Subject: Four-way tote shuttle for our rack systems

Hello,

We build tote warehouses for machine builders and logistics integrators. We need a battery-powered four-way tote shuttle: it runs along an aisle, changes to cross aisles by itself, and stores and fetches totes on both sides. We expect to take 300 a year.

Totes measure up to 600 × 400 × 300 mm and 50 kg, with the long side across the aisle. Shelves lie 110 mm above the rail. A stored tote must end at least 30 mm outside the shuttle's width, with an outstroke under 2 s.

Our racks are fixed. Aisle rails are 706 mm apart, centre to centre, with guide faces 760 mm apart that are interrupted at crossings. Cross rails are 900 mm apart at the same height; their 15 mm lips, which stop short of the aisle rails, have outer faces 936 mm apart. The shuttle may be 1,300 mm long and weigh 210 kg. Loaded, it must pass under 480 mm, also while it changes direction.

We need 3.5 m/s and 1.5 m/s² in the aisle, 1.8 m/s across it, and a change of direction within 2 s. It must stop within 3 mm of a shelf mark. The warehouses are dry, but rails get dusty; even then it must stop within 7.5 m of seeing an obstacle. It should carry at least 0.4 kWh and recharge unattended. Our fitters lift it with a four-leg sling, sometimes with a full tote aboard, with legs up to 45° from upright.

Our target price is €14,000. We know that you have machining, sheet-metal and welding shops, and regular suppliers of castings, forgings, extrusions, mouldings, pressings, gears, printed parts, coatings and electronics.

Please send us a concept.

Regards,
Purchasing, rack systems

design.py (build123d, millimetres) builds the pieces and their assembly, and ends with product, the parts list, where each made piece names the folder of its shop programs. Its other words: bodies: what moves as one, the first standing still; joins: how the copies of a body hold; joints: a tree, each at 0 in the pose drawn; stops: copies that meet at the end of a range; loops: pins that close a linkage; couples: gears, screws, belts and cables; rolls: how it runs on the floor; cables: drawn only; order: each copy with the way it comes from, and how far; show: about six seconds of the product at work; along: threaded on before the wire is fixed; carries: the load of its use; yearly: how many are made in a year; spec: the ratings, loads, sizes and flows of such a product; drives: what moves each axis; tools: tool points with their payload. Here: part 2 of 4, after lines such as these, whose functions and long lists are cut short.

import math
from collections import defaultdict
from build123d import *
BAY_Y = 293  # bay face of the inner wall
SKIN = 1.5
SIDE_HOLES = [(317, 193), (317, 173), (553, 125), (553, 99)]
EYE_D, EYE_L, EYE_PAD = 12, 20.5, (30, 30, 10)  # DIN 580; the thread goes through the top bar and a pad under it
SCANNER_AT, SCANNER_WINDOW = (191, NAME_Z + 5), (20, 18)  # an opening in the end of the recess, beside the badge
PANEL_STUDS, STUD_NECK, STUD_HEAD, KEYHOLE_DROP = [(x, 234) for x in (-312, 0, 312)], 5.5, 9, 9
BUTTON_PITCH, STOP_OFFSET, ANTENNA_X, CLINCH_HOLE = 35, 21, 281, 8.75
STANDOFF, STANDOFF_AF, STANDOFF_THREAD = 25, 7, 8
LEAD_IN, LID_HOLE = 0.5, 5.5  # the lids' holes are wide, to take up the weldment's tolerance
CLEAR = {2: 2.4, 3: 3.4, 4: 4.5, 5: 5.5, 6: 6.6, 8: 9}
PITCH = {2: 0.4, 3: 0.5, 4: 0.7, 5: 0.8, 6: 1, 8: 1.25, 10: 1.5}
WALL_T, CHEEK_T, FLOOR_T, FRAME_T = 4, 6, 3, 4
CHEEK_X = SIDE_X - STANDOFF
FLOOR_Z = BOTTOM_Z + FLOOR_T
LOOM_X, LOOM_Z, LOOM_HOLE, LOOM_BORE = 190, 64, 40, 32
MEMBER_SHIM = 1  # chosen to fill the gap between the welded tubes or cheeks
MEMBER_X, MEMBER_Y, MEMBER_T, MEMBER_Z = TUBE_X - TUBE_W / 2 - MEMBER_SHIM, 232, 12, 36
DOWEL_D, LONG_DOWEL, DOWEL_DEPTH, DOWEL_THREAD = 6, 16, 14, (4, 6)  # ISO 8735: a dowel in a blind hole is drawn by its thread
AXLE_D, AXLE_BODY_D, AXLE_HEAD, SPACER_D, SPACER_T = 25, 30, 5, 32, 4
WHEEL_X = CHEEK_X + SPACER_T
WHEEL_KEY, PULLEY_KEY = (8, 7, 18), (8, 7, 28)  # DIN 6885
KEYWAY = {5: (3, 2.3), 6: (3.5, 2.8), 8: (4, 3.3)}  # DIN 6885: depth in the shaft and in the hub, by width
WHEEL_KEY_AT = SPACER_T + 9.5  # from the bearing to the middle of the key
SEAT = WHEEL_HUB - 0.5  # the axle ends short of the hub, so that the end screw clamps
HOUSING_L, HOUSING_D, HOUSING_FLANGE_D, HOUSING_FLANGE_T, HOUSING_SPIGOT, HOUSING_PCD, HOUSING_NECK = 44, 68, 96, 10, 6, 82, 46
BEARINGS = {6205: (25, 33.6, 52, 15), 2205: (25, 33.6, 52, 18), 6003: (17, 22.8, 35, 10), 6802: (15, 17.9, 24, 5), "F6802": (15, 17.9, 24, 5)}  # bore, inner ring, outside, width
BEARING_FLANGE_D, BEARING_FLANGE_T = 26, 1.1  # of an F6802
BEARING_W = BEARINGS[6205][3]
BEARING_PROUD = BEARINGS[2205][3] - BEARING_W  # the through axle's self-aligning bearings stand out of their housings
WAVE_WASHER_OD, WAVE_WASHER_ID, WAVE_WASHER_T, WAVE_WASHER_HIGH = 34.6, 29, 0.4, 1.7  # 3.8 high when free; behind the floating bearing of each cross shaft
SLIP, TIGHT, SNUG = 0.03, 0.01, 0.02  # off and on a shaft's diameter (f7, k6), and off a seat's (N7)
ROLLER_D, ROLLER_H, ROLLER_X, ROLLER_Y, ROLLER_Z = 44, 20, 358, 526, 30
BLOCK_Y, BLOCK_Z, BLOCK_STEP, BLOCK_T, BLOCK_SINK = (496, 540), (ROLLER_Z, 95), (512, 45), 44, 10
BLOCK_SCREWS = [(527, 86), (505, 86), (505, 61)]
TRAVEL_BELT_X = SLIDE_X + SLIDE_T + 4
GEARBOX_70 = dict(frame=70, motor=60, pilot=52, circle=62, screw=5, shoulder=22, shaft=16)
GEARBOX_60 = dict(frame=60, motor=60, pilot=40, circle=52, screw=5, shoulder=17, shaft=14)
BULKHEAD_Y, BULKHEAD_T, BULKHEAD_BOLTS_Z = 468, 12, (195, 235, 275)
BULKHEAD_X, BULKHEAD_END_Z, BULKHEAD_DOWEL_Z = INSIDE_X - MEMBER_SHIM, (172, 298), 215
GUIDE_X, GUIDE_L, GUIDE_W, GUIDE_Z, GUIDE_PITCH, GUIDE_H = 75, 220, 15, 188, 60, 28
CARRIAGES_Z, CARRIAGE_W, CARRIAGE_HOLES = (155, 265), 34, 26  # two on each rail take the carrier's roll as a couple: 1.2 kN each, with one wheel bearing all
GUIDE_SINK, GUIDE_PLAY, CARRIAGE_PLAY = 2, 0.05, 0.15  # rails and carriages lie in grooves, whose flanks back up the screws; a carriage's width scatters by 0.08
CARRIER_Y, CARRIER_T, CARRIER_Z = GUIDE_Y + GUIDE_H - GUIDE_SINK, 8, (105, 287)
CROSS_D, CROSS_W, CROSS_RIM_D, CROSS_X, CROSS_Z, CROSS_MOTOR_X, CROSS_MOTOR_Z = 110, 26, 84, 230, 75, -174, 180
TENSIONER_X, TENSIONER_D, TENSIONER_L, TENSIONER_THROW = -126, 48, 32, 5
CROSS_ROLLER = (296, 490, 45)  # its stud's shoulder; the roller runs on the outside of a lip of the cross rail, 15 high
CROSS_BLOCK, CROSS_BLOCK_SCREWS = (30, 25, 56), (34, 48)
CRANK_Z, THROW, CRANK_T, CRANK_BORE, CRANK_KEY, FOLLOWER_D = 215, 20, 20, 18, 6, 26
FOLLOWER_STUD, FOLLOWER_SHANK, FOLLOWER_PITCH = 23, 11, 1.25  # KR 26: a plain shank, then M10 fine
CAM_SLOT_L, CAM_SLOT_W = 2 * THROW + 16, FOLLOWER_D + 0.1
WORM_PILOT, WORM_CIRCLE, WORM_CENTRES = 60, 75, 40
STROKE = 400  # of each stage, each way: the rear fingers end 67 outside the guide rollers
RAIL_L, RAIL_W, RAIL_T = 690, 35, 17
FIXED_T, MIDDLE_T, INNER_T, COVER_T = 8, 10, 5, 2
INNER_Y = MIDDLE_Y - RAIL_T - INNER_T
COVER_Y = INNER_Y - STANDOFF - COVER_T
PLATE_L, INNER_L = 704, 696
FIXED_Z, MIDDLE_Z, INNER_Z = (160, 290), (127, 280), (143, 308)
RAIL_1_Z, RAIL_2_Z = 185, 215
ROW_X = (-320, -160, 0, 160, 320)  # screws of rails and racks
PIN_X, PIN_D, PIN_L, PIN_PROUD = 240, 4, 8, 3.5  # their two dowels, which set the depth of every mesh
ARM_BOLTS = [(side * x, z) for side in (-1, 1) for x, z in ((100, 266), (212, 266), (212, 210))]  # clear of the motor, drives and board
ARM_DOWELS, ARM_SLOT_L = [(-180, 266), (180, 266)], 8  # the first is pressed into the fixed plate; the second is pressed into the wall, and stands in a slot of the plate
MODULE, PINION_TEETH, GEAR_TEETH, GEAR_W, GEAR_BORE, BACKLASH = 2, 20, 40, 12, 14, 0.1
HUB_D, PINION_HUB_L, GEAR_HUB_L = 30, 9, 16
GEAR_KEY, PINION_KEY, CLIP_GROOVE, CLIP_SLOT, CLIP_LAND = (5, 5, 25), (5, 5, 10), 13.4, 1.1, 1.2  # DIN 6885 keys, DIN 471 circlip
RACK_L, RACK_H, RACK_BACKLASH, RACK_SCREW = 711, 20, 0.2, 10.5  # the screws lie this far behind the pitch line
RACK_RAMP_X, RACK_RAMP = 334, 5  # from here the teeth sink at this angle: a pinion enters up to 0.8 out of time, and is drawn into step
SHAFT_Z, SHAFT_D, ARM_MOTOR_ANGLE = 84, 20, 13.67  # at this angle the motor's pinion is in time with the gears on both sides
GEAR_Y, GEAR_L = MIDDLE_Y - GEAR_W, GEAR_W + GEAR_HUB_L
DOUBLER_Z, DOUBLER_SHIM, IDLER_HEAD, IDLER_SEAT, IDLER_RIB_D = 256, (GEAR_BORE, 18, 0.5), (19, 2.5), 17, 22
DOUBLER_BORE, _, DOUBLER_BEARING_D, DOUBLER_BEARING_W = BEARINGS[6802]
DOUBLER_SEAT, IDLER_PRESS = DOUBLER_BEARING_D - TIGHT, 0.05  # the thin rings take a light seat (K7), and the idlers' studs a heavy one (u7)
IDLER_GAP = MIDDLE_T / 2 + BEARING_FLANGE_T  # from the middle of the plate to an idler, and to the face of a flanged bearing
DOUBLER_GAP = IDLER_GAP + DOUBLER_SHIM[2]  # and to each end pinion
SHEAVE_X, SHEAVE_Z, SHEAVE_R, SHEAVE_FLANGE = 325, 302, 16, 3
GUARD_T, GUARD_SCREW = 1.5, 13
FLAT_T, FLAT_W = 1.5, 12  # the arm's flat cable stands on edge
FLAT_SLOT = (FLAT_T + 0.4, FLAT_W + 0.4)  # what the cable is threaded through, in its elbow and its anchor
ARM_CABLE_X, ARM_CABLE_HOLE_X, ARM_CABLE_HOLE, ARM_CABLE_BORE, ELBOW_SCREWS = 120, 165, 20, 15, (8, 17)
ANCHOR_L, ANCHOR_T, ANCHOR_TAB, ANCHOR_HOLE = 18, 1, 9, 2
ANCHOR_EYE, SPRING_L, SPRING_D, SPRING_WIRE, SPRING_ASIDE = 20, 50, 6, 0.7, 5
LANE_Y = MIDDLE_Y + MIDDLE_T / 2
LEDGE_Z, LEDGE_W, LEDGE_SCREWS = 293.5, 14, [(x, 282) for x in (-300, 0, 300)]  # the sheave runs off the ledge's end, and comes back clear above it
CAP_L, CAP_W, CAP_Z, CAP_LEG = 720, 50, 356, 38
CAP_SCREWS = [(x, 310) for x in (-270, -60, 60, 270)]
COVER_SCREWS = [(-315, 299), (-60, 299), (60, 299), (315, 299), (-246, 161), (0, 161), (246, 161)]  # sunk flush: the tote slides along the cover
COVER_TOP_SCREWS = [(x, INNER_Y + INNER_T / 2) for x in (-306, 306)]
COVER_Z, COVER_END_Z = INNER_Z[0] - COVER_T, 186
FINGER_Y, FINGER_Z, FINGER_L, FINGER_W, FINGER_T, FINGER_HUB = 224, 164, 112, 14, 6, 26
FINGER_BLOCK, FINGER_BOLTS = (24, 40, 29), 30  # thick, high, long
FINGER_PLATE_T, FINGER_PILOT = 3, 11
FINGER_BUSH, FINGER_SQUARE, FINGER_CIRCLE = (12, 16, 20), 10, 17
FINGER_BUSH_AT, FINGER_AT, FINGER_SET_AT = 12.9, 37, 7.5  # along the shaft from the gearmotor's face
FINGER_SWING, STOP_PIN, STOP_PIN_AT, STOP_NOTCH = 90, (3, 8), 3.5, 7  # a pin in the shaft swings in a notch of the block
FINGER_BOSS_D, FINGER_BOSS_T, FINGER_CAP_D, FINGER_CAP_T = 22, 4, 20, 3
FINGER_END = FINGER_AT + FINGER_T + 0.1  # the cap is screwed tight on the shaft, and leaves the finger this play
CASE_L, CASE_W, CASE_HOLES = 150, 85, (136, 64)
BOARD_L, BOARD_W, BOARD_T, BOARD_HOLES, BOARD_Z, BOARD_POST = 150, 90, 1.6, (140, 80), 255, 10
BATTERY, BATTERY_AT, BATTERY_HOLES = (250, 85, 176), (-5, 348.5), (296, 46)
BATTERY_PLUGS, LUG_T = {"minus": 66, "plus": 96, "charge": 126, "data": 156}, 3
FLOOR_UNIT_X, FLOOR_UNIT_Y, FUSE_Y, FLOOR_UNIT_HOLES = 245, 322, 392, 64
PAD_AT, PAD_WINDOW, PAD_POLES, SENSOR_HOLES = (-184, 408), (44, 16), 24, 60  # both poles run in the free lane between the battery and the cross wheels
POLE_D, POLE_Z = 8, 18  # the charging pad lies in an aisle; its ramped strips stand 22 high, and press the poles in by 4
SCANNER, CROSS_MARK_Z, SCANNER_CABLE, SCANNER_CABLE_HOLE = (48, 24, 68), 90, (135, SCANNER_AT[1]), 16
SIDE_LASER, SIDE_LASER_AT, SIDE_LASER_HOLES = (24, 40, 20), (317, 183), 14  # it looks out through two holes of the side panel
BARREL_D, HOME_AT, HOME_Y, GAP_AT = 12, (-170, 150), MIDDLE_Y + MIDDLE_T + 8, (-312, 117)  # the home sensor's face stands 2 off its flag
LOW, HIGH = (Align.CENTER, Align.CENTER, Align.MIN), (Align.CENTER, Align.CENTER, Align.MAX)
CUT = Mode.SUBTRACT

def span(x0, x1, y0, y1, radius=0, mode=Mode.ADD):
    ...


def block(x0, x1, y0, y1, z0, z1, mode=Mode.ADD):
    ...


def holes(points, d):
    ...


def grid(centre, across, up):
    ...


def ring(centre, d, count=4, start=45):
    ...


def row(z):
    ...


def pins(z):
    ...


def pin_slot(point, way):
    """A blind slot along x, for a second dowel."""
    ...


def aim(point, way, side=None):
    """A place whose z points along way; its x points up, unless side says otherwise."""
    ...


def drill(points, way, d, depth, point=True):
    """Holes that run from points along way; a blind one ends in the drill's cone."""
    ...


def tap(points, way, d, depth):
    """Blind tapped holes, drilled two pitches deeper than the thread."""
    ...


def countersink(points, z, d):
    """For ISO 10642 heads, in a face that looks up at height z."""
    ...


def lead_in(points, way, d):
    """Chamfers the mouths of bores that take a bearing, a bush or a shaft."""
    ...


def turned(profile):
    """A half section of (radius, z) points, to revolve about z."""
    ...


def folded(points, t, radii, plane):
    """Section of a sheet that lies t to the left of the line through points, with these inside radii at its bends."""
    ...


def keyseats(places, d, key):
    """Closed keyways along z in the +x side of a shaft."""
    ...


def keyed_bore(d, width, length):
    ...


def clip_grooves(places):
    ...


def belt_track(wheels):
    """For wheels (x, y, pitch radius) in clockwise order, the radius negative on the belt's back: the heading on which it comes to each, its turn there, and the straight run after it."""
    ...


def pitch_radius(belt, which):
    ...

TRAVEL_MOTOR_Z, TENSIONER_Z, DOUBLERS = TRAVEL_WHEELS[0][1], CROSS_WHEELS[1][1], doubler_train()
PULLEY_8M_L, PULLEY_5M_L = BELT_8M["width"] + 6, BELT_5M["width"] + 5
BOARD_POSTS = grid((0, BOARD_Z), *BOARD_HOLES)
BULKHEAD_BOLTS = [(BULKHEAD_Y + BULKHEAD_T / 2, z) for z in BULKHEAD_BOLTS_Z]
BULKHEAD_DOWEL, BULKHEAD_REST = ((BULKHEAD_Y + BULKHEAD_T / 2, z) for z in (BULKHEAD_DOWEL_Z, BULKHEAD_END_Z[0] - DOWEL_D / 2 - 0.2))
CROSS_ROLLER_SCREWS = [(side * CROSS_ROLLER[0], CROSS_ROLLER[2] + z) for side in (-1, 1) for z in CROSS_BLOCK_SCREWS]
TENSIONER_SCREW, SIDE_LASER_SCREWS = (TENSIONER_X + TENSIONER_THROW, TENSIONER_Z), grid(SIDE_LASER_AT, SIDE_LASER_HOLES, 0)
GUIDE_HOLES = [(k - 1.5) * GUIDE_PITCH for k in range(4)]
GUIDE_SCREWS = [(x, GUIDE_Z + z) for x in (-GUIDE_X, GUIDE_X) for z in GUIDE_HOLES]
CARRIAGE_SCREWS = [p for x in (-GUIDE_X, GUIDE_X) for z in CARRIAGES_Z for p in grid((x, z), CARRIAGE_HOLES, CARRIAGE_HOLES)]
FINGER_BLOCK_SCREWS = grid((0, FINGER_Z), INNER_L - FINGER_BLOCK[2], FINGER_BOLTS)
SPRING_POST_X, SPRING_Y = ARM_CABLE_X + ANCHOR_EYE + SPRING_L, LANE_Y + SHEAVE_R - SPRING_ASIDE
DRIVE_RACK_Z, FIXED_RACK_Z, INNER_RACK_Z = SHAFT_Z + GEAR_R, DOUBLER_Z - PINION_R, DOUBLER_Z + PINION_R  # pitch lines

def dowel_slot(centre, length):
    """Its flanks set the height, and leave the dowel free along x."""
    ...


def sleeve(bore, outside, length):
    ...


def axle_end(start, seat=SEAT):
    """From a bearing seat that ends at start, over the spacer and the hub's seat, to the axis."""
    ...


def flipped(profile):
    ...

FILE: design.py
def make_drive_axle():
    shoulder = CHEEK_X - BEARING_W
    half = [((AXLE_BODY_D - SLIP) / 2, shoulder), ((AXLE_D + TIGHT) / 2, shoulder), *axle_end(CHEEK_X + BEARING_PROUD, SEAT - BEARING_PROUD)]
    with BuildPart() as axle:
        revolve(turned(flipped(half) + half), Axis.Z)
        keyseats([-CHEEK_X - WHEEL_KEY_AT, CHEEK_X + WHEEL_KEY_AT], AXLE_D, WHEEL_KEY)
        keyseats([TRAVEL_BELT_X + PULLEY_8M_L / 2], AXLE_BODY_D, PULLEY_KEY)
        for side in (-1, 1):
            tap([(0, 0, side * (WHEEL_X + SEAT))], (0, 0, -side), 8, 16)
    return axle.part


def make_roller_block():
    (y0, y1), (z0, z1), (step_y, step_z) = BLOCK_Y, BLOCK_Z, BLOCK_STEP
    with BuildPart() as body:
        with BuildSketch() as outline:
            Polygon((y0, z1), (y0, step_z), (step_y, step_z), (step_y, z0), (y1, z0), (y1, z1), align=None)
            fillet(outline.vertices().sort_by_distance(BLOCK_STEP)[0], 8.5)  # the cutter's radius
        extrude(amount=BLOCK_T)
        with Locations(*[(y, z, BLOCK_T) for y, z in BLOCK_SCREWS]):
            CounterBoreHole(CLEAR[6] / 2, 5.5, BLOCK_SINK)
        tap([(ROLLER_Y, z0, ROLLER_X - CHEEK_X)], (0, 1, 0), 10, 20)
    return body.part


def make_left_roller_block():
    with BuildPart() as body:
        add(mirror(make_roller_block(), Plane.YZ, mode=Mode.PRIVATE))
    return body.part


# ======== Wheel change

def guide_grooves(width):
    """For both rails, or their carriages; they run out at the plate's edges."""
    with BuildSketch() as grooves:
        with Locations(*grid((0, GUIDE_Z), 2 * GUIDE_X, 0)):
            Rectangle(width, GUIDE_L + 20)
    return grooves.sketch


def make_bulkhead():
    """The rails lie in its lower face. The cross motor passes through the notch on the left; the scanner stands on the right."""
    (low, high), foot, shelf = BULKHEAD_END_Z, GUIDE_Z - GUIDE_L / 2 - 2, SCANNER_AT[1] - 20
    left = [(-BULKHEAD_X, high), (-BULKHEAD_X, low), (-216, low), (-216, 238), (-130, 238), (-130, shelf), (-95, foot)]
    right = [(95, foot), (130, shelf), (232, shelf), (262, low), (BULKHEAD_X, low), (BULKHEAD_X, high)]
    with BuildPart() as plate:
        with BuildSketch() as flat:
            Polygon(*left, *right, align=None)
            fillet([v for v in flat.vertices() if abs(v.X) < BULKHEAD_X], 8)
            chamfer([v for v in flat.vertices() if abs(v.X) > BULKHEAD_X - 1 and v.Y < high - 1], 3)
            for side in (-1, 1):
                span(side * 265 - 29, side * 265 + 29, 192, 278, 12, CUT)
            span(115, 212, 170, 262, 12, CUT)
            holes([(0, CRANK_Z)], WORM_PILOT)
            holes(GUIDE_SCREWS, CLEAR[5])
            holes(grid(SCANNER_AT, SENSOR_HOLES, 0) + grid((0, CROSS_MARK_Z), SENSOR_HOLES, 0), 3)
            holes([SCANNER_CABLE], SCANNER_CABLE_HOLE)
        extrude(amount=BULKHEAD_T)
        extrude(guide_grooves(GUIDE_W + GUIDE_PLAY), amount=GUIDE_SINK, mode=CUT)
        lead_in([(0, CRANK_Z, BULKHEAD_T)], (0, 0, -1), WORM_PILOT)
        with Locations(*[aim((x, z, 0), (0, 0, -1)) for x, z in ring((0, CRANK_Z), WORM_CIRCLE)]):  # sunk flush: the crank passes over them
            CounterSinkHole(CLEAR[6] / 2, 1.12 * 6, BULKHEAD_T, 90)
        for side in (-1, 1):
            tap([(side * BULKHEAD_X, z, BULKHEAD_T / 2) for z in BULKHEAD_BOLTS_Z], (-side, 0, 0), 6, 16)
            drill([(side * BULKHEAD_X, BULKHEAD_DOWEL_Z, BULKHEAD_T / 2)], (-side, 0, 0), DOWEL_D, DOWEL_DEPTH)
    return plate.part


def make_bulkhead_shim():
    with BuildPart() as shim:
        with BuildSketch():
            span(BULKHEAD_Y, BULKHEAD_Y + BULKHEAD_T, BULKHEAD_END_Z[0] + 10, BULKHEAD_END_Z[1] + 10)  # its top stands out, to be held by
            holes([*BULKHEAD_BOLTS, BULKHEAD_DOWEL], CLEAR[6])
        extrude(amount=MEMBER_SHIM)
    return shim.part


def cam_slot(width):
    """Its flanks are hardened and ground; the round ends are reliefs for the wheel."""
    with BuildSketch() as slot:
        with Locations((0, CRANK_Z + THROW)):
            Rectangle(CAM_SLOT_L, width)
            with GridLocations(CAM_SLOT_L, 0, 2, 1):
                Circle(FOLLOWER_D / 2 + 1)
    return slot.sketch


def make_wheel_carrier():
    """The carriages lie in its upper face. The scanner stands in the window on the right, and stays clear of it over the stroke."""
    low, motor, slot, grooves = CROSS_Z - HOUSING_FLANGE_D / 2, (CROSS_MOTOR_X, CROSS_MOTOR_Z), cam_slot(CAM_SLOT_W), guide_grooves(CARRIAGE_W + CARRIAGE_PLAY)
    ear, step, (waist, top), (eye_x, eye_z) = CROSS_ROLLER[0] + CROSS_BLOCK[0] / 2, CROSS_ROLLER[2] + 2, CARRIER_Z, SCANNER_AT
    right = [(110, waist), (185, low), (274, low), (274, step), (ear, step), (ear, 104), (236, 212), (105, top)]
    with BuildPart() as carrier:
        with BuildSketch() as flat:
            Polygon(*right, *[(-x, z) for x, z in right[::-1]], align=None)
            fillet(flat.vertices(), 6)
            span(eye_x - SENSOR_HOLES / 2 - 4, eye_x + SENSOR_HOLES / 2 + 4, eye_z - SCANNER[1] / 2 - 4, eye_z + SCANNER[1] / 2 + 2 * THROW + 4, 6, CUT)
            span(-44, 44, 130, 198, 12, CUT)
            add(slot, mode=CUT)
            for x in (-CROSS_X, CROSS_X):
                holes([(x, CROSS_Z)], HOUSING_D)
                holes(ring((x, CROSS_Z), HOUSING_PCD), 6)
            holes(CARRIAGE_SCREWS, CLEAR[4])
            holes(CROSS_ROLLER_SCREWS, CLEAR[6])
            holes([TENSIONER_SCREW], 8)
            holes([motor], GEARBOX_70["pilot"] + 0.1)
            holes(ring(motor, GEARBOX_70["circle"]), CLEAR[5])
        extrude(amount=CARRIER_T)
        extrude(Pos(0, 0, CARRIER_T) * grooves, amount=-GUIDE_SINK, mode=CUT)
        lead_in([(x, CROSS_Z, CARRIER_T) for x in (-CROSS_X, CROSS_X)], (0, 0, -1), HOUSING_D)
        lead_in([(*motor, CARRIER_T)], (0, 0, -1), GEARBOX_70["pilot"] + 0.1)
    return carrier.part


def make_cross_roller_block():
    """The roller's stud goes in from below, at the origin; the face toward +y lies on the carrier."""
    wide, thick, high = CROSS_BLOCK
    back = CARRIER_Y - CROSS_ROLLER[1]
    with BuildPart() as body:
        block(-wide / 2, wide / 2, back - thick, back, 0, high)
        tap([(0, 0, 0)], (0, 0, 1), 10, 20)
        tap([(0, back, z) for z in CROSS_BLOCK_SCREWS], (0, -1, 0), 6, 15)
    return body.part


def make_crank():
    """The keyway points along x, the cam follower stands opposite."""
    with BuildPart() as crank:
        with BuildSketch():
            with Locations((-THROW / 2 + 3, 0)):
                SlotOverall(THROW + 30, 32)
            holes([(-THROW, 0)], 10)
        extrude(amount=CRANK_T)
        keyed_bore(CRANK_BORE, CRANK_KEY, CRANK_T)
        lead_in([(0, 0, 0)], (0, 0, 1), CRANK_BORE)
        drill([(CRANK_BORE / 2, 0, CRANK_T / 2)], (1, 0, 0), 5, 12, point=False)
    return crank.part


# ======== Arms

def toothed_blank(teeth):
    """Involute teeth of 20 degrees, with a tooth on the x axis."""
    pressure, r = math.radians(20), MODULE * teeth / 2
    base, tip, root = r * math.cos(pressure), r + MODULE, r - 1.25 * MODULE
    involute = lambda a: math.tan(a) - a
    half = lambda at: (math.pi * MODULE / 2 - BACKLASH) / (2 * r) + involute(pressure) - involute(math.acos(min(base / at, 1)))
    polar = lambda at, a: (at * math.cos(a), at * math.sin(a))
    foot, step = root + 0.4 * MODULE, 2 * math.pi / teeth
    radii = [foot, (foot + tip) / 2, tip]
    with BuildPart() as gear:
        with BuildSketch():
            with BuildLine():
                for a in (k * step for k in range(teeth)):
                    toe = half(foot) + 0.25 * MODULE / root
                    Polyline(polar(root, a - step + toe), polar(root, a - toe), polar(foot, a - half(foot)))
                    ThreePointArc(*[polar(at, a - half(at)) for at in radii])
                    ThreePointArc(polar(tip, a - half(tip)), polar(tip, a), polar(tip, a + half(tip)))
                    ThreePointArc(*[polar(at, a + half(at)) for at in radii[::-1]])
                    Line(polar(foot, a + half(foot)), polar(root, a + toe))
            make_face()
        extrude(amount=GEAR_W)
    return gear.part


def spur_gear(teeth):
    """A tooth stands over the keyway."""
    blank = toothed_blank(teeth)
    with BuildPart() as gear:
        add(blank)
        keyed_bore(GEAR_BORE, GEAR_KEY[0], GEAR_W)
        lead_in([(0, 0, 0)], (0, 0, 1), GEAR_BORE)
    return gear.part


def make_pinion():
    return spur_gear(PINION_TEETH)


def make_idler_pinion():
    """A ball bearing is pressed in from either side against the rib, so that the tooth load lies between them."""
    blank = toothed_blank(PINION_TEETH)
    with BuildPart() as idler:
        add(blank)
        drill([(0, 0, 0)], (0, 0, 1), IDLER_RIB_D, GEAR_W, point=False)
        for face, way in ((0, 1), (GEAR_W, -1)):
            drill([(0, 0, face)], (0, 0, way), DOUBLER_SEAT, DOUBLER_BEARING_W, point=False)
            lead_in([(0, 0, face)], (0, 0, way), DOUBLER_SEAT)
    return idler.part


def hubbed_gear(teeth, hub):
    """A set screw in the hub bears on the key."""
    toothed = spur_gear(teeth)
    with BuildPart() as gear:
        add(toothed)
        with Locations((0, 0, GEAR_W)):
            Cylinder(HUB_D / 2, hub, align=LOW)
        keyed_bore(GEAR_BORE, GEAR_KEY[0], GEAR_W + hub)
        drill([(GEAR_BORE / 2, 0, GEAR_W + hub / 2)], (1, 0, 0), 5, HUB_D / 2, point=False)
    return gear.part


def make_motor_pinion():
    return hubbed_gear(PINION_TEETH, PINION_HUB_L)


def make_gear():
    return hubbed_gear(GEAR_TEETH, GEAR_HUB_L)


def rack_gaps():
    """How many gaps lie each side of the middle one: up to the ramp, and in all."""
    return [int(x / (math.pi * MODULE)) for x in (RACK_RAMP_X, RACK_L / 2)]


def rack_ramp(side):
    """Tilts the teeth of one end about a point halfway up their tips."""
    pivot = Vector(side * RACK_RAMP_X, MODULE / 2)
    return Pos(pivot) * Rot(0, 0, -side * RACK_RAMP) * Pos(-pivot)


def make_rack():
    """The pitch line is the x axis, the teeth point along y, and a gap lies in the middle. At both ends the teeth sink down a ramp. Its upper face lies on the plate."""
    pitch, slope, (level, count) = math.pi * MODULE, math.tan(math.radians(20)), rack_gaps()
    gap = [(pitch / 4 + RACK_BACKLASH / 2 + y * slope, y) for y in (1.25 * MODULE, -1.25 * MODULE)]
    gap += [(-x, y) for x, y in gap[::-1]]
    with BuildPart() as rack:
        with BuildSketch():
            span(-RACK_L / 2, RACK_L / 2, MODULE - RACK_H, MODULE)
            with GridLocations(pitch, 1, 2 * level + 1, 1):
                Polygon(*gap[::-1], align=None, mode=CUT)
            for side in (-1, 1):
                with Locations(rack_ramp(side)):
                    span(-RACK_L, RACK_L, MODULE, RACK_H, mode=CUT)
                    with Locations(*[(side * k * pitch, 0) for k in range(level + 1, count + 1)]):
                        Polygon(*gap[::-1], align=None, mode=CUT)
            holes(row(-RACK_SCREW), 5)
            holes([(-PIN_X, -RACK_SCREW)], PIN_D)
        extrude(amount=GEAR_W)
        pin_slot((PIN_X, -RACK_SCREW, GEAR_W), (0, 0, -1))
    return rack.part


def gear_seat(start, length=GEAR_W):
    r, end = (GEAR_BORE - SLIP) / 2, start + length + CLIP_SLOT + CLIP_LAND
    return [(r, start), (r, end - 0.3), (r - 0.3, end), (0, end)]


def make_cross_shaft():
    """The shoulder toward +z stands back, for the wave spring behind its bearing."""
    seat = (BEARINGS[6003][0] + TIGHT) / 2
    end = lambda shoulder: [(SHAFT_D / 2, shoulder), (seat, shoulder), (seat, GEAR_Y - 0.5), (seat - 0.5, GEAR_Y), *gear_seat(GEAR_Y, GEAR_L)]
    with BuildPart() as shaft:
        revolve(turned(flipped(end(MEMBER_Y)) + end(MEMBER_Y - WAVE_WASHER_HIGH)), Axis.Z)
        clip_grooves([GEAR_Y + GEAR_L, -GEAR_Y - GEAR_L - CLIP_SLOT])
        keyseats([side * (GEAR_Y + GEAR_L / 2) for side in (-1, 1)], GEAR_BORE, GEAR_KEY)
    return shaft.part

def make_doubler_shaft():
    """It runs in two flanged bearings, with a pinion on each end."""
    half = [((DOUBLER_BORE + TIGHT) / 2, IDLER_GAP - LEAD_IN), *gear_seat(IDLER_GAP, DOUBLER_SHIM[2] + GEAR_W)]
    with BuildPart() as shaft:
        revolve(turned(flipped(half) + half), Axis.Z)
        clip_grooves([DOUBLER_GAP + GEAR_W, -DOUBLER_GAP - GEAR_W - CLIP_SLOT])
        keyseats([side * (DOUBLER_GAP + GEAR_W / 2) for side in (-1, 1)], GEAR_BORE, PINION_KEY)
    return shaft.part


def make_idler_shaft():
    """A stud that is pressed into the middle plate up to its head; the idler's bearings stand on its shoulder."""
    head, body, seat = IDLER_HEAD[0] / 2, (IDLER_SEAT + IDLER_PRESS) / 2, (DOUBLER_BORE + TIGHT) / 2
    under, back, end = -MIDDLE_T / 2, -MIDDLE_T / 2 - IDLER_HEAD[1], IDLER_GAP + GEAR_W
    with BuildPart() as shaft:
        revolve(turned([(0, back), (head - 0.3, back), (head, back + 0.3), (head, under), (body, under), (body, IDLER_GAP - 0.3), (body - 0.3, IDLER_GAP), (seat, IDLER_GAP),
                        (seat, end - LEAD_IN), *gear_seat(end, DOUBLER_SHIM[2])]), Axis.Z)
        clip_grooves([end + DOUBLER_SHIM[2]])
    return shaft.part


def fixed_plate_slot():
    return dowel_slot(ARM_DOWELS[0], ARM_SLOT_L)


def make_fixed_plate():
    """Its upper face lies on the wall, which turns it left for right."""
    with BuildPart() as plate:
        with BuildSketch():
            span(-PLATE_L / 2, PLATE_L / 2, *FIXED_Z, 2)
            holes(ARM_BOLTS, 6)
            holes(ARM_DOWELS[1:], DOWEL_D - SNUG)
            holes([(PIN_X, RAIL_1_Z), *pins(FIXED_RACK_Z - RACK_SCREW)], PIN_D - SNUG)
            holes(LEDGE_SCREWS, 3)
            holes([(x, z) for x, z in BOARD_POSTS if z < BOARD_Z], CLEAR[5])  # clear of the board's standoffs
        extrude(amount=FIXED_T)
        pin_slot((-PIN_X, RAIL_1_Z, 0), (0, 0, 1))
        extrude(fixed_plate_slot(), amount=FIXED_T, mode=CUT)
        lead_in([(x, z, FIXED_T) for x, z in ARM_DOWELS[1:]], (0, 0, -1), DOWEL_D - SNUG)
        countersink(row(RAIL_1_Z) + row(FIXED_RACK_Z - RACK_SCREW), FIXED_T, 5)
    return plate.part


def make_middle_plate():
    ends, idlers = ([(x, z) for x, z, _ in places] for places in ((DOUBLERS[0], DOUBLERS[-1]), DOUBLERS[1:-1]))
    with BuildPart() as plate:
        with BuildSketch():
            span(-PLATE_L / 2, PLATE_L / 2, *MIDDLE_Z, 2)
            holes(row(RAIL_1_Z) + row(RAIL_2_Z) + row(DRIVE_RACK_Z + RACK_SCREW), CLEAR[5])
            holes([(PIN_X, RAIL_1_Z), (PIN_X, RAIL_2_Z), *pins(DRIVE_RACK_Z + RACK_SCREW)], PIN_D - SNUG)
            holes(ends, DOUBLER_SEAT)
            holes(idlers, IDLER_SEAT)
            holes([HOME_AT], 6)
            with Locations(*[(x, 155) for x in (-240, -100, 100, 240)]):
                SlotOverall(110, 24, mode=CUT)
            with Locations(*grid((0, 248), 410, 0)):
                SlotOverall(180, 24, mode=CUT)
        extrude(amount=MIDDLE_T)
        pin_slot((-PIN_X, RAIL_1_Z, 0), (0, 0, 1))
        pin_slot((-PIN_X, RAIL_2_Z, MIDDLE_T), (0, 0, -1))
        for face, way in ((0, 1), (MIDDLE_T, -1)):
            lead_in([(x, z, face) for x, z in ends], (0, 0, way), DOUBLER_SEAT)
        lead_in([(x, z, MIDDLE_T) for x, z in idlers], (0, 0, -1), IDLER_SEAT)
        for x, d, depth in [(SHEAVE_X, 5, 12), (SHEAVE_X - GUARD_SCREW, 3, 8)]:
            tap([(side * x, MIDDLE_Z[1], MIDDLE_T / 2) for side in (-1, 1)], (0, -1, 0), d, depth)
    return plate.part


def make_inner_plate():
    with BuildPart() as plate:
        with BuildSketch():
            span(-INNER_L / 2, INNER_L / 2, *INNER_Z, 2)
            holes(row(RAIL_2_Z) + row(INNER_RACK_Z + RACK_SCREW), CLEAR[5])
            holes([(-PIN_X, RAIL_2_Z), *pins(INNER_RACK_Z + RACK_SCREW)], PIN_D - SNUG)
            holes(COVER_SCREWS, 3)
            holes([p for x in ELBOW_SCREWS for p in grid((0, SHEAVE_Z), 2 * (ARM_CABLE_X + x), 0)], CLEAR[3])
            holes(FINGER_BLOCK_SCREWS, CLEAR[4])
            with Locations(*grid((0, INNER_Z[1]), 2 * ARM_CABLE_X, 0)):
                SlotOverall(30, 6, rotation=90, mode=CUT)
        extrude(amount=INNER_T)
        pin_slot((PIN_X, RAIL_2_Z, 0), (0, 0, 1))
        tap([(x, INNER_Z[1], INNER_T / 2) for x, _ in COVER_TOP_SCREWS], (0, -1, 0), 3, 6)
    return plate.part


def make_inner_cover():
    """Its face lies on z = 0; the end flanges and the bottom one reach back to the inner plate, and the top flange lies on its edge."""
    half, top, depth = INNER_L / 2 + COVER_T, INNER_Z[1] + COVER_T, STANDOFF + COVER_T - 0.5
    with BuildPart() as cover:
        extrude(folded([(COVER_Z, depth), (COVER_Z, 0), (top, 0), (top, depth + INNER_T + 2)], COVER_T, [COVER_T] * 2, Plane.YZ), amount=half - 2 * COVER_T, both=True)
        extrude(folded([(-half, depth), (-half, 0), (half, 0), (half, depth)], COVER_T, [COVER_T] * 2, Plane.XZ.offset(-COVER_END_Z)), amount=top - 2 * COVER_T - COVER_END_Z, dir=(0, 1, 0))
        drill([(x, top, y - COVER_Y) for x, y in COVER_TOP_SCREWS], (0, -1, 0), CLEAR[3], COVER_T, point=False)
        with Locations(*[aim((x, z, 0), (0, 0, -1)) for x, z in COVER_SCREWS]):
            CounterSinkHole(CLEAR[3] / 2, 3.36, COVER_T + 1, 90)
    return cover.part


def make_sheave_guard():
    """Its foot lies under the sheave's stud; its leg stands 1 off the flanges, and keeps the cable between them."""
    x, top = SHEAVE_R + SHEAVE_FLANGE + 1 + GUARD_T, SHEAVE_Z + FLAT_W / 2 + 2 - MIDDLE_Z[1]
    with BuildPart() as guard:
        extrude(folded([(-GUARD_SCREW - 5, 0), (x, 0), (x, top)], GUARD_T, [GUARD_T], Plane.XZ), amount=MIDDLE_T / 2, both=True)
        drill([(0, 0, 0)], (0, 0, 1), CLEAR[5], GUARD_T, point=False)
        drill([(-GUARD_SCREW, 0, 0)], (0, 0, 1), CLEAR[3], GUARD_T, point=False)
    return guard.part


def make_arm_cap():
    """Its outer leg lies on the wall, at y = 0, and reaches down in four tabs."""
    with BuildPart() as cap:
        extrude(folded([(0, -CAP_LEG), (0, 0), (-CAP_W, 0), (-CAP_W, -CAP_LEG)], SKIN, [SKIN] * 2, Plane.YZ), amount=CAP_L / 2, both=True)
        with BuildSketch(Plane.XZ):
            for x, z in CAP_SCREWS:
                span(x - 15, x + 15, z - CAP_Z - 7, 4 - CAP_LEG, 3)
                holes([(x, z - CAP_Z)], CLEAR[4])
        extrude(amount=SKIN)
        drill([(side * (CAP_L / 2 - 6), -CAP_W, -18) for side in (-1, 1)], (0, 1, 0), CLEAR[4], SKIN, point=False)
    return cap.part


def make_cable_ledge():
    """Its leg lies on the fixed plate, at y = 0."""
    low = LEDGE_SCREWS[0][1] - 6
    with BuildPart() as ledge:
        extrude(folded([(0, low), (0, LEDGE_Z), (-LEDGE_W, LEDGE_Z)], SKIN, [SKIN], Plane.YZ), amount=PLATE_L / 2, both=True)
        drill([(x, 0, z) for x, z in LEDGE_SCREWS], (0, -1, 0), CLEAR[3], SKIN, point=False)
    return ledge.part


def make_cable_elbow():
    """It stands on the inner plate; the flat cable comes in along -x and leaves through z = 0."""
    lane, bend, half, gap = LANE_Y - SHEAVE_R - INNER_Y - INNER_T, 3.2 * FLAT_T, FLAT_W / 2, FLAT_SLOT[0] / 2
    with BuildPart() as elbow:
        block(-ELBOW_SCREWS[1] - 4, 14, -half, half, 0, 2)
        block(-ELBOW_SCREWS[1] - 4, 14, -half - 1.2, half + 1.2, 2, 10)
        with BuildSketch(Plane.XZ):
            span(-gap, 30, -10, lane + gap, bend + gap)
            span(gap, 40, -20, lane - gap, bend - gap, CUT)
        extrude(amount=FLAT_SLOT[1] / 2, both=True, mode=CUT)
        drill([(-x, 0, 0) for x in ELBOW_SCREWS], (0, 0, 1), 3 - PITCH[3], 10, point=False)  # printed at the core size of M3
    return elbow.part


def make_cable_anchor():
    """A buckle that slides on the ledge: the flat cable runs along x and is woven through its two slots, and the spring hooks into its tab."""
    face, low, tip = -FLAT_T / 2, LEDGE_Z - SHEAVE_Z, -ANCHOR_EYE - 1
    hook = -ANCHOR_EYE + SPRING_D / 2 - SPRING_WIRE + ANCHOR_HOLE / 2 - 0.15
    with BuildPart() as anchor:
        extrude(folded([(face, low), (face, ANCHOR_T / 2), (-SPRING_ASIDE - 4, ANCHOR_T / 2)], ANCHOR_T, [ANCHOR_T], Plane.YZ.offset(tip)), amount=ANCHOR_TAB, dir=(1, 0, 0))
        with BuildSketch(Plane.XZ.offset(-face)):
            span(tip + ANCHOR_TAB, 0, low, -3 * ANCHOR_T)
            Rectangle(ANCHOR_L, -2 * low)
            with GridLocations(ANCHOR_L / 2, 0, 2, 1):
                Rectangle(*FLAT_SLOT, mode=CUT)
        extrude(amount=ANCHOR_T)
        drill([(hook, -SPRING_ASIDE, -ANCHOR_T / 2)], (0, 0, 1), ANCHOR_HOLE, ANCHOR_T, point=False)
    return anchor.part


def stop_notch():
    """It opens toward +x. The shaft's pin meets one flank with the finger down, and the other with it up."""
    half = math.radians(FINGER_SWING / 2)
    tip, reach = -(STOP_PIN[0] / 2 + 0.05) / math.sin(half), FINGER_BLOCK[0]
    return [(tip + reach * math.cos(half), reach * math.sin(half)), (tip, 0), (tip + reach * math.cos(half), -reach * math.sin(half))]


def make_finger_block():
    """The gearmotor's plate sits on z = 0; the face toward -x lies on the inner plate."""
    thick, high, long = FINGER_BLOCK
    with BuildPart() as body:
        Box(thick, high, long, align=LOW)
        with Locations((0, 0, long)):
            Hole(FINGER_BUSH[1] / 2)
        lead_in([(0, 0, long)], (0, 0, -1), FINGER_BUSH[1])
        with BuildSketch():
            Polygon(*stop_notch(), align=None)
        extrude(amount=STOP_NOTCH, mode=CUT)
        drill([(thick / 2, y, long / 2) for y in (-FINGER_BOLTS / 2, FINGER_BOLTS / 2)], (-1, 0, 0), 4, thick, point=False)
        tap([(x, y, 0) for x, y in grid((0, 0), 0, FINGER_BOLTS)], (0, 0, 1), 3, 7)
    return body.part


def make_finger_plate():
    """The gearmotor sits on z = 0."""
    with BuildPart() as plate:
        with BuildSketch():
            RectangleRounded(FINGER_BLOCK[0] - 1, FINGER_BLOCK[1], 2)
            Circle(FINGER_PILOT / 2 + 0.1, mode=CUT)
            holes(grid((0, 0), 0, FINGER_BOLTS), CLEAR[3])
        extrude(amount=FINGER_PLATE_T)
        countersink(grid((0, 0), 0, FINGER_CIRCLE), FINGER_PLATE_T, 2)
    return plate.part


def make_finger_shaft():
    """The stop pin stands toward +x, the set screw opposite, and the square lies on the diagonal."""
    collar, r, start, shoulder, end = FINGER_BUSH[1] / 2 - 0.25, (FINGER_BUSH[0] - SLIP) / 2, FINGER_PLATE_T + 0.3, FINGER_BUSH_AT - 0.1, FINGER_END
    with BuildPart() as shaft:
        revolve(turned([(0, start), (collar, start), (collar, shoulder), (r, shoulder), (r, end), (0, end)]), Axis.Z)
        drill([(0, 0, start)], (0, 0, 1), 4, 10)
        drill([(collar, 0, FINGER_SET_AT)], (-1, 0, 0), STOP_PIN[0] - SNUG, collar, point=False)
        drill([(-collar, 0, FINGER_SET_AT)], (1, 0, 0), 3, collar, point=False)
        tap([(0, 0, end)], (0, 0, -1), 3, 9)
        with BuildSketch(Plane.XY.offset(end)):  # the square begins inside the bush
            Circle(2 * r)
            Rectangle(FINGER_SQUARE, FINGER_SQUARE, rotation=FINGER_SWING / 2, mode=CUT)
        extrude(amount=-FINGER_T - FINGER_BOSS_T - 1, mode=CUT)
    return shaft.part


def make_finger():
    """It points along x; the bar is flush with the hub's +y side, and the boss runs on the end of the bush."""
    r = FINGER_HUB / 2
    with BuildPart() as finger:
        with BuildSketch() as flat:
            Circle(r)
            span(0, FINGER_L - FINGER_W / 2, r - FINGER_W, r)
            with Locations((FINGER_L - FINGER_W / 2, r - FINGER_W / 2)):
                Circle(FINGER_W / 2)
            fillet(flat.vertices().sort_by_distance((r, r - FINGER_W))[0], 4)
        extrude(amount=FINGER_T)
        Cylinder(FINGER_BOSS_D / 2, FINGER_T + FINGER_BOSS_T, align=LOW)
        Box(FINGER_SQUARE + 2 * SLIP, FINGER_SQUARE + 2 * SLIP, FINGER_T + FINGER_BOSS_T, align=LOW, mode=CUT)
    return finger.part


def make_mirrored_finger():
    with BuildPart() as finger:
        add(mirror(make_finger(), Plane.XZ, mode=Mode.PRIVATE))
    return finger.part


def make_finger_cap():
    with BuildPart() as cap:
        Cylinder(FINGER_CAP_D / 2, FINGER_CAP_T, align=LOW)
        countersink([(0, 0)], FINGER_CAP_T, 3)
    return cap.part


def make_control_board():
    with BuildPart() as board:
        with BuildSketch():
            RectangleRounded(BOARD_L, BOARD_W, 3)
            holes(grid((0, 0), *BOARD_HOLES), 3.2)
        extrude(amount=BOARD_T)
    return board.part


# ======== Bought parts

def socket(top, across, depth):
    with BuildSketch(Plane.XY.offset(top)) as hexagon:
        RegularPolygon(across / 2, 6, major_radius=False)
    extrude(hexagon.sketch, amount=-depth, mode=CUT)


def make_screw(standard, d, length):
    r, tip = d / 2, 0.12 * d
    key = {2: 1.3, 3: 2, 4: 2.5, 5: 3, 6: 4, 8: 5}[d]
    if standard == "ISO4762":
        head, key = {4: 3.5, 6: 5}[d], {4: 3, 6: 5}[d]
        top = [(r, 0), (head, 0), (head, 0.9 * d), (head - 0.08 * d, d)]
    elif standard == "ISO7380":
        head, high = {3: 2.85, 4: 3.8, 5: 4.75, 6: 5.25, 8: 7}[d], 0.55 * d
        top = [(r, 0), (head, 0), (head, 0.15 * high), (0.9 * head, 0.4 * high), (0.45 * head, high)]
    elif standard == "ISO10642":
        top = [(r, -0.62 * d), (1.12 * d, 0)]
    else:
        top, key = [(r, 0)], d / 2
    with BuildPart() as screw:
        revolve(turned([(0, -length), (r - tip, -length), (r, tip - length), *top, (0, top[-1][1])]), Axis.Z)
        socket(top[-1][1], key, 0.35 * d)
    return screw.part


def make_pin(d, length):
    with BuildPart() as pin:
        Cylinder(d / 2, length, align=LOW)
        chamfer(pin.edges().group_by(Axis.Z)[-1], 0.1 * d)
    return pin.part


def make_pull_dowel():
    """Its thread opens at z = 0."""
    pin = make_pin(DOWEL_D, LONG_DOWEL)
    with BuildPart() as dowel:
        add(pin)
        tap([(0, 0, 0)], (0, 0, 1), *DOWEL_THREAD)
    return dowel.part


def make_standoff(d, across, length, stud):
    r, body, edge, root, neck, tip = d / 2, 0.59 * across, 0.08 * across, d / 2 - 0.65 * PITCH[d], 1.5 * PITCH[d], 0.6 * PITCH[d]
    with BuildPart() as post:
        revolve(turned([(0, -stud), (r - tip, -stud), (r, tip - stud), (r, -neck), (root, -neck), (root, 0), (body - edge, 0), (body, edge), (body, length - edge), (body - edge, length),
                        (r, length), (r, length - 2 * d), (0, length - 2 * d)]), Axis.Z)
        with BuildSketch():
            RegularPolygon(across / 2, 6, major_radius=False, rotation=30)
        extrude(amount=length + stud, both=True, mode=Mode.INTERSECT)
    return post.part


def make_key(width, height, length):
    """It lies along x, its back on z = 0."""
    with BuildPart() as key:
        with BuildSketch():
            SlotOverall(length, width)
        extrude(amount=height)
        chamfer(key.faces().sort_by(Axis.Z)[0].edges() + key.faces().sort_by(Axis.Z)[-1].edges(), 0.3)
    return key.part


def wave_line(radius):
    turns = [math.radians(10 * i) for i in range(36)]
    wave = (WAVE_WASHER_HIGH - WAVE_WASHER_T) / 2
    return Edge.make_spline([(radius * math.cos(a), radius * math.sin(a), wave + wave * math.cos(3 * a)) for a in turns], periodic=True)


def make_wave_washer():
    with BuildPart() as washer:
        extrude(Face.make_surface_from_curves(wave_line(WAVE_WASHER_ID / 2), wave_line(WAVE_WASHER_OD / 2)), amount=WAVE_WASHER_T, dir=(0, 0, 1))
    return washer.part


def make_circlip():
    r = CLIP_GROOVE / 2
    with BuildPart() as clip:
        with BuildSketch():
            with Locations((0, 0.4)):
                Circle(r + 1.7)
            span(-5, 5, -r - 3, -4, 1)
            Circle(r, mode=CUT)
            span(-1.65, 1.65, -2 * r, 0, mode=CUT)
            holes(grid((0, -7.9), 6.7, 0), 1.7)
        extrude(amount=1)
    return clip.part


def make_inner_ring(number):
    bore, land, _, width = BEARINGS[number]
    return sleeve(bore, land, width)


def make_outer_ring(number):
    _, land, outside, width = BEARINGS[number]
    if number == "F6802":
        bore, r, flange, under = land / 2 + 0.05, outside / 2, BEARING_FLANGE_D / 2, width - BEARING_FLANGE_T
        return revolved([(bore, 0), (r, 0), (r, under), (flange, under), (flange, width), (bore, width)])
    return sleeve(land + 0.1, outside, width)


def make_eye_bolt():
    with BuildPart() as bolt:
        revolve(turned([(0, -EYE_L), (5, -EYE_L), (6, 1 - EYE_L), (6, 0), (15, 0), (15, 4), (3.5, 9), (0, 9)]), Axis.Z)
        with Locations(Location((0, 0, 27), (90, 0, 0))):
            Torus(21, 6)
    return bolt.part


def make_grommet(panel, hole=LOOM_HOLE, opening=LOOM_BORE):
    bore, neck, lip, nose = opening / 2, hole / 2, max(0.55 * hole, hole / 2 + 1), hole / 2 + 0.5
    with BuildPart() as grommet:
        revolve(turned([(bore, -2.5), (nose, -2.5), (lip, 0), (neck, 0), (neck, panel), (lip, panel), (nose, panel + 2.5), (bore, panel + 2.5)]), Axis.Z)
    return grommet.part


def make_cable_spring():
    """From the eye at the origin to the one at -x; its coils are drawn as a tube."""
    r = (SPRING_D - SPRING_WIRE) / 2
    with BuildPart() as spring:
        with Locations(aim((-r - 2.2, 0, 0), (-1, 0, 0))):
            Cylinder(SPRING_D / 2, SPRING_L - 2 * r - 4.4, align=LOW)
            Cylinder(SPRING_D / 2 - SPRING_WIRE, SPRING_L - 2 * r - 4.4, align=LOW, mode=CUT)
        with BuildSketch(Plane.XZ):
            span(-SPRING_L, 0, r - SPRING_WIRE / 2 + 0.02, r + SPRING_WIRE / 2 - 0.05)
            with Locations((0, 0), (-SPRING_L, 0)):
                Circle(SPRING_D / 2)
                Circle(SPRING_D / 2 - SPRING_WIRE, mode=CUT)
        extrude(amount=SPRING_WIRE / 2, both=True)
    return spring.part


def servo_motor(frame, start, length):
    """The motor, its brake and encoder run from start toward -z; the plug looks along x."""
    with BuildSketch(Plane.XY.offset(start)) as section:
        Rectangle(frame, frame)
        chamfer(section.vertices(), frame / 8)
    extrude(section.sketch, amount=25 - length)
    with Locations((0, 0, start - length)):
        Cylinder(0.45 * frame, 25, align=LOW)
    block(0, frame / 2 + 10, -10, 10, start - length + 4, start - length + 24)


def geared_servo(size, gear_l, motor_l):
    """A planetary gearbox with its face on z = 0, and the motor behind it."""
    frame = size["frame"]
    with BuildPart() as unit:
        Cylinder(frame / 2, gear_l, align=HIGH)
        Cylinder((size["pilot"] - SLIP) / 2, 3, align=LOW)
        block(-frame / 2, frame / 2, -frame / 2, frame / 2, -gear_l, 20 - gear_l)
        servo_motor(size["motor"], -gear_l, motor_l)
        drill([(0, 0, 3)], (0, 0, -1), size["shoulder"] + 0.1, 23.1, point=False)
        drill([(x, y, 0) for x, y in ring((0, 0), size["circle"])], (0, 0, -1), size["screw"], 12, point=False)
    return unit.part


def make_worm_servo():
    """The output points along z, x points up, and the motor lies along y, above the output."""
    with BuildPart() as unit:
        with BuildSketch() as housing:
            span(-50, 72, -50, 50, 10)
        extrude(amount=-70)
        Cylinder((WORM_PILOT - SLIP) / 2, 3, align=LOW)
        with Locations(aim((WORM_CENTRES, 50, -35), (0, -1, 0), (1, 0, 0))):
            Cylinder(30, 20, align=HIGH)
            add(servo_body(), mode=Mode.ADD)
        drill([(0, 0, 3)], (0, 0, -1), 25.1, 23.1, point=False)
        drill([(x, y, 0) for x, y in ring((0, 0), WORM_CIRCLE)], (0, 0, -1), 6, 12, point=False)
    return unit.part


def servo_body():
    with BuildPart() as motor:
        servo_motor(GEARBOX_60["motor"], -20, 135)
    return motor.part


def output_shaft(shoulder, shoulder_l, d, length, key):
    """A gearbox's output with its key toward x."""
    width, key_l = key
    with BuildPart() as shaft:
        revolve(turned([(0, -20), (shoulder / 2, -20), (shoulder / 2, shoulder_l), ((d - SLIP) / 2, shoulder_l), ((d - SLIP) / 2, shoulder_l + length), (0, shoulder_l + length)]), Axis.Z)
        with BuildSketch(Plane.YZ):
            with Locations((0, shoulder_l + length / 2)):
                SlotOverall(key_l, width, rotation=90)
        extrude(amount=d / 2 - KEYWAY[width][0] + width)
    return shaft.part


def on_wheel(wheel, heading, h):
    x, y, r = wheel
    return x - (r + h) * math.sin(heading), y + (r + h) * math.cos(heading)


def belt_point(wheels, s, h):
    """The point that lies s along the belt from where it meets the first wheel, and h outside its pitch line."""
    for wheel, (heading, turn, run) in zip(wheels, belt_track(wheels)):
        if s < wheel[2] * turn:
            return on_wheel(wheel, heading - s / wheel[2], h)
        s -= wheel[2] * turn
        if s < run:
            x, y = on_wheel(wheel, heading - turn, h)
            return x + s * math.cos(heading - turn), y + s * math.sin(heading - turn)
        s -= run


def tooth_angle(belt, wheels, k):
    """Where a tooth of the belt lies on wheel k."""
    track = belt_track(wheels)
    middle = sum(r * turn + run for (_, _, r), (_, turn, run) in zip(wheels[:k], track)) + wheels[k][2] * track[k][1] / 2
    x, y = belt_point(wheels, (int(middle / belt["pitch"]) + 0.5) * belt["pitch"], 0)
    return math.degrees(math.atan2(y - wheels[k][1], x - wheels[k][0]))


def make_belt(belt, wheels):
    pitch, land, tip = belt["pitch"], -belt["land"], 0.15 - belt["land"] - belt["depth"]
    tooth = [(-0.28 * pitch, land), (-0.14 * pitch, tip), (0.14 * pitch, tip), (0.28 * pitch, land)]
    arcs = [[on_wheel(wheel, heading - part * turn, belt["back"]) for part in (0, 0.5, 1)] for wheel, (heading, turn, _) in zip(wheels, belt_track(wheels))]
    with BuildPart() as loop:
        with BuildSketch():
            with BuildLine():
                for before, arc in zip(arcs[-1:] + arcs, arcs):
                    Line(before[2], arc[0])
                    ThreePointArc(*arc)
            make_face()
            Polygon(*[belt_point(wheels, (k + 0.5) * pitch + u, h) for k in range(belt["teeth"]) for u, h in tooth][::-1], align=None, mode=CUT)
        extrude(amount=belt["width"] / 2, both=True)
    return loop.part


def make_pulley(belt, which, phase, length, bore, key, set_screw=0):
    """A flanged pulley with a groove at this angle from its keyway."""
    pitch, teeth = belt["pitch"], belt["pulleys"][which]
    r, flange = pitch_radius(belt, which) - belt["land"] - 0.05, (length - belt["width"] - 2) / 2
    with BuildPart() as pulley:
        with BuildSketch():
            Circle(r)
            with PolarLocations(r, teeth, phase):
                Polygon((0.3, 0.33 * pitch), (-belt["depth"], 0.19 * pitch), (-belt["depth"], -0.19 * pitch), (0.3, -0.33 * pitch), align=None, mode=CUT)
        extrude(amount=length)
        with Locations((0, 0, 0), (0, 0, length - flange)):
            Cylinder(round(r + 0.45 * pitch), flange, align=LOW)
        keyed_bore(bore, key, length)
        if set_screw:
            drill([(0, 0, length / 2)], (1, 0, 0), set_screw, r, point=False)
    return pulley.part


def make_tensioner_hub():
    """Turned by its hexagon about the screw, which stands off centre, it presses the roller into the belt."""
    with BuildPart() as hub:
        revolve(turned([(0, 0), (15, 0), (15, 1.9), (12.5, 1.9), (12.5, TENSIONER_L - 2), (0, TENSIONER_L - 2)]), Axis.Z)
        with BuildSketch(Plane.XY.offset(TENSIONER_L - 2)):
            RegularPolygon(13.5, 6, major_radius=False)
        extrude(amount=2)
        drill([(TENSIONER_THROW, 0, 0)], (0, 0, 1), 8.4, TENSIONER_L, point=False)
    return hub.part


def make_tensioner():
    return revolved([(12.53, 2), (TENSIONER_D / 2, 2), (TENSIONER_D / 2, TENSIONER_L - 2.1), (12.53, TENSIONER_L - 2.1)])


def telescopic_member(inner):
    """A member of the two-way ball rail, along x, with the back of the outer one on z = 0. Lugs in two lanes end the stroke."""
    half = 11.5
    with BuildPart() as member:
        with BuildSketch(Plane.YZ):
            if inner:
                span(0.05 - half, half - 0.05, 6.5, RAIL_T, 0.8)
            else:
                span(-RAIL_W / 2, RAIL_W / 2, 0, RAIL_T - 1.5, 2)
                span(-half, half, 4, RAIL_T, mode=CUT)
            holes(grid((0, 10.5), 2 * half, 0), 5.5)  # ball tracks
        extrude(amount=RAIL_L / 2, both=True)
        with PolarLocations(0, 2):
            if inner:
                block(290 - STROKE, 300 - STROKE, 5, 9, 4.3, 7)
            else:
                block(300, 310, 5, 9, 3, 6.2)
        for places, d in ((ROW_X, 5), ((-PIN_X, PIN_X), PIN_D)):
            drill([(x, 0, RAIL_T if inner else 0) for x in places], (0, 0, -1 if inner else 1), d, 10.5 if inner else 4, point=False)
    return member.part


def guide_section(play):
    w = GUIDE_W / 2 + play
    right = [(w, 0), (w, 6.7), (w - 2, 8.7), (w - 2, 10.2), (w, 12), (w, 15 + play)]
    with BuildSketch(Plane.YZ) as section:
        Polygon(*right, *[(-y, z) for y, z in right[::-1]], align=None)
    return section.sketch


def make_guide_rail():
    with BuildPart() as rail:
        extrude(guide_section(0), amount=GUIDE_L / 2, both=True)
        drill([(x, 0, 0) for x in GUIDE_HOLES], (0, 0, 1), 5, 9, point=False)
    return rail.part


def make_guide_carriage():
    with BuildPart() as carriage:
        block(-19.7, 19.7, -CARRIAGE_W / 2, CARRIAGE_W / 2, 4.3, GUIDE_H)
        block(-30.7, 30.7, -16.5, 16.5, 4.3, GUIDE_H - 1.2)
        extrude(guide_section(0.05), amount=31, both=True, mode=CUT)
        drill([(x, y, GUIDE_H) for x, y in grid((0, 0), CARRIAGE_HOLES, CARRIAGE_HOLES)], (0, 0, -1), 4, 5, point=False)
    return carriage.part


def revolved(profile, hexagon=None):
    with BuildPart() as part:
        revolve(turned(profile), Axis.Z)
        if hexagon:
            socket(*hexagon)
    return part.part


def make_weld_stud():
    neck, head, grip = STUD_NECK / 2, STUD_HEAD / 2, FRAME_T + 0.2
    return revolved([(0, 0), (neck, 0), (neck, grip), (head - 0.5, grip), (head, grip + 0.5), (head, grip + 1.5), (head - 1, grip + 2.5), (0, grip + 2.5)])


def make_spring_post():
    groove, at = SPRING_D / 2 - SPRING_WIRE - 0.05, BAY_Y - SPRING_Y
    return revolved([(0, -6), (2, -6), (2, 0), (3.5, 0), (3.5, at - 4), (groove, at - 3.2), (groove, at + 1), (3.5, at + 1), (3.5, at + 3), (0, at + 3)], (at + 3, 2.5, 1.8))


def make_clinch_nut():
    return revolved([(3, -0.9), (CLINCH_HOLE / 2, -0.9), (CLINCH_HOLE / 2, 0), (5.55, 0), (5.55, 4.1), (3, 4.1)])


def make_cam_follower():
    r = FOLLOWER_D / 2
    return revolved([(0, -FOLLOWER_STUD), (5, -FOLLOWER_STUD), (5, 0), (8, 0), (8, 0.6), (r, 0.6), (r, 12.6), (8, 12.6), (8, 13.2), (0, 13.2)], (13.2, 5, 4))


def make_roller_pin():
    low = 2 + ROLLER_H
    return revolved([(0, -18), (5, -18), (5, 0), (15, 0), (15, 1.9), (6, 1.9), (6, low - 3.9), (9, low - 3.9), (9, low - 0.5), (0, low - 0.5)], (low - 0.5, 6, 3))


def make_roller():
    r, low = ROLLER_D / 2, 2 + ROLLER_H
    return revolved([(6.03, 2), (r - 1.5, 2), (r, 3.5), (r, low - 1.5), (r - 1.5, low), (10, low), (10, low - 4), (6.03, low - 4)])


def make_sheave_pin():
    z, half = SHEAVE_Z - MIDDLE_Z[1] - GUARD_T, FLAT_W / 2 + 1.1
    return revolved([(0, -10), (2.5, -10), (2.5, 0), (4.8, 0), (4.8, z - half), (3, z - half), (3, z + half), (4.8, z + half), (4.8, z + half + 3), (0, z + half + 3)], (z + half + 3, 4, 2.5))


def make_sheave():
    z, drum, flange, half = SHEAVE_Z - MIDDLE_Z[1] - GUARD_T, SHEAVE_R - FLAT_T / 2, SHEAVE_R + SHEAVE_FLANGE, FLAT_W / 2 + 1
    return revolved([(3.03, z - half), (flange, z - half), (flange, z - half + 0.6), (drum, z - half + 0.9), (drum, z + half - 0.9), (flange, z + half - 0.6), (flange, z + half), (3.03, z + half)])


def make_finger_motor():
    with BuildPart() as motor:
        revolve(turned([(0, -64), (10, -64), (10, -54), (10.9, -54), (10.9, -24), (11, -24), (11, 0), (FINGER_PILOT / 2, 0), (FINGER_PILOT / 2, 2), (2.03, 2), (2.03, -8), (0, -8)]), Axis.Z)
        drill([(x, y, 0) for x, y in grid((0, 0), 0, FINGER_CIRCLE)], (0, 0, -1), 2, 5, point=False)
    return motor.part

def make_finger_motor_shaft():
    with BuildPart() as shaft:
        revolve(turned([(0, -7.9), (1.99, -7.9), (1.99, 12), (0, 12)]), Axis.Z)
        block(-3, -1.5, -2, 2, 4, 12, CUT)
    return shaft.part


def make_case(plugs):
    """A servo drive or converter: a base with four screw holes, a finned body, and plugs on its face."""
    with BuildPart() as case:
        with BuildSketch():
            RectangleRounded(CASE_L, CASE_W, 3)
            holes(grid((0, 0), *CASE_HOLES), CLEAR[3])
        extrude(amount=LUG_T)
        Box(CASE_L - 28, CASE_W, 34, align=LOW)
        with Locations((0, 24, 34)), GridLocations(1, 7, 1, 5):
            Box(CASE_L - 28, 4, 8, align=HIGH, mode=CUT)
        with Locations((0, -20, 34)), GridLocations(20, 1, plugs, 1):
            Box(15, 18, 7, align=LOW)
    return case.part


def lugged(length, width, height, pitch, terminals=0):
    """A unit on a foot with two screw lugs."""
    with BuildPart() as unit:
        with BuildSketch():
            RectangleRounded(pitch + 12, width, 2)
            holes(grid((0, 0), pitch, 0), CLEAR[3])
        extrude(amount=LUG_T)
        with BuildSketch():
            RectangleRounded(length, width, 2)
        extrude(amount=height)
        if terminals:
            with Locations((0, 0, height)), GridLocations(length / terminals, 1, terminals, 1):
                Cylinder(4 if terminals < 6 else 3.6, 6, align=LOW)
    return unit.part


def make_battery():
    length, width, height = BATTERY
    with BuildPart() as battery:
        with BuildSketch():
            RectangleRounded(BATTERY_HOLES[0] + 16, width, 5)
            holes(grid((0, 0), *BATTERY_HOLES), CLEAR[6])
        extrude(amount=LUG_T)
        with BuildSketch():
            RectangleRounded(length, width, 5)
        extrude(amount=height)
        with Locations(*[(length / 2, 0, z) for z in BATTERY_PLUGS.values()]):
            Box(16, 24, 18)
    return battery.part


def make_load_sensor():
    with BuildPart() as sensor:
        with BuildSketch():
            span(-9, 9, -16, 16, 1)
            holes(grid((0, 0), 0, 25), CLEAR[3])
        extrude(amount=11)
    return sensor.part


def make_side_laser():
    """Its two lenses stand behind the holes of the side panel."""
    wide, high, deep = SIDE_LASER
    with BuildPart() as sensor:
        with BuildSketch():
            RectangleRounded(wide, high, 2)
            holes(grid((0, 0), SIDE_LASER_HOLES, 0), CLEAR[3])
        extrude(amount=deep)
        with Locations(*[(0, z - SIDE_LASER_AT[1], deep) for _, z in SIDE_HOLES[:2]]):
            Cylinder(4, STANDOFF - deep - 0.5, align=LOW)
    return sensor.part


def make_obstacle_laser():
    """Its lens stands behind the opening in the nameplate."""
    body = lugged(*SCANNER, SENSOR_HOLES)
    with BuildPart() as scanner:
        add(body)
        with Locations((0, 0, SCANNER[2])):
            Cylinder(SCANNER_WINDOW[1] / 2 - 1, 1, align=LOW)
    return scanner.part


def make_charging_contacts():
    """The block stands on the floor, and its two round-nosed poles reach down through the window."""
    body = lugged(48, 30, 14, FLOOR_UNIT_HOLES)
    with BuildPart() as pad:
        add(body)
        with GridLocations(PAD_POLES, 1, 2, 1):
            Cylinder(POLE_D / 2, FLOOR_Z - POLE_Z, align=HIGH)
        fillet(pad.edges().group_by(Axis.Z)[0], POLE_D / 2 - 1)
    return pad.part


def make_barrel_sensor():
    return revolved([(0, -44), (5, -44), (5, -36), (6, -36), (6, 0), (0, 0)])


def make_push_button():
    return revolved([(0, -36), (7, -36), (7, -24), (9.5, -24), (9.5, 0), (11, 0), (11, 1.2), (10, 2), (7.6, 2), (7.6, 1.4), (7, 1.4), (7, 2), (0, 2)])


def make_stop_button():
    with BuildPart() as button:
        revolve(turned([(0, -44), (10, -44), (10, -22), (11, -22), (11, 0), (15, 0), (15, 4), (11, 5), (11, 8), (15, 8), (15, 14.5), (13.5, 16), (0, 16)]), Axis.Z)
        with Locations((0, 0, 8)), PolarLocations(17, 6):
            Cylinder(3.5, 9, align=LOW, mode=CUT)
    return button.part


def make_panel_nut(d):
    with BuildPart() as nut:
        with BuildSketch():
            RegularPolygon(d / 2 + 1.5, 6, major_radius=False)
            Circle(d / 2, mode=CUT)
        extrude(amount=3)
    return nut.part
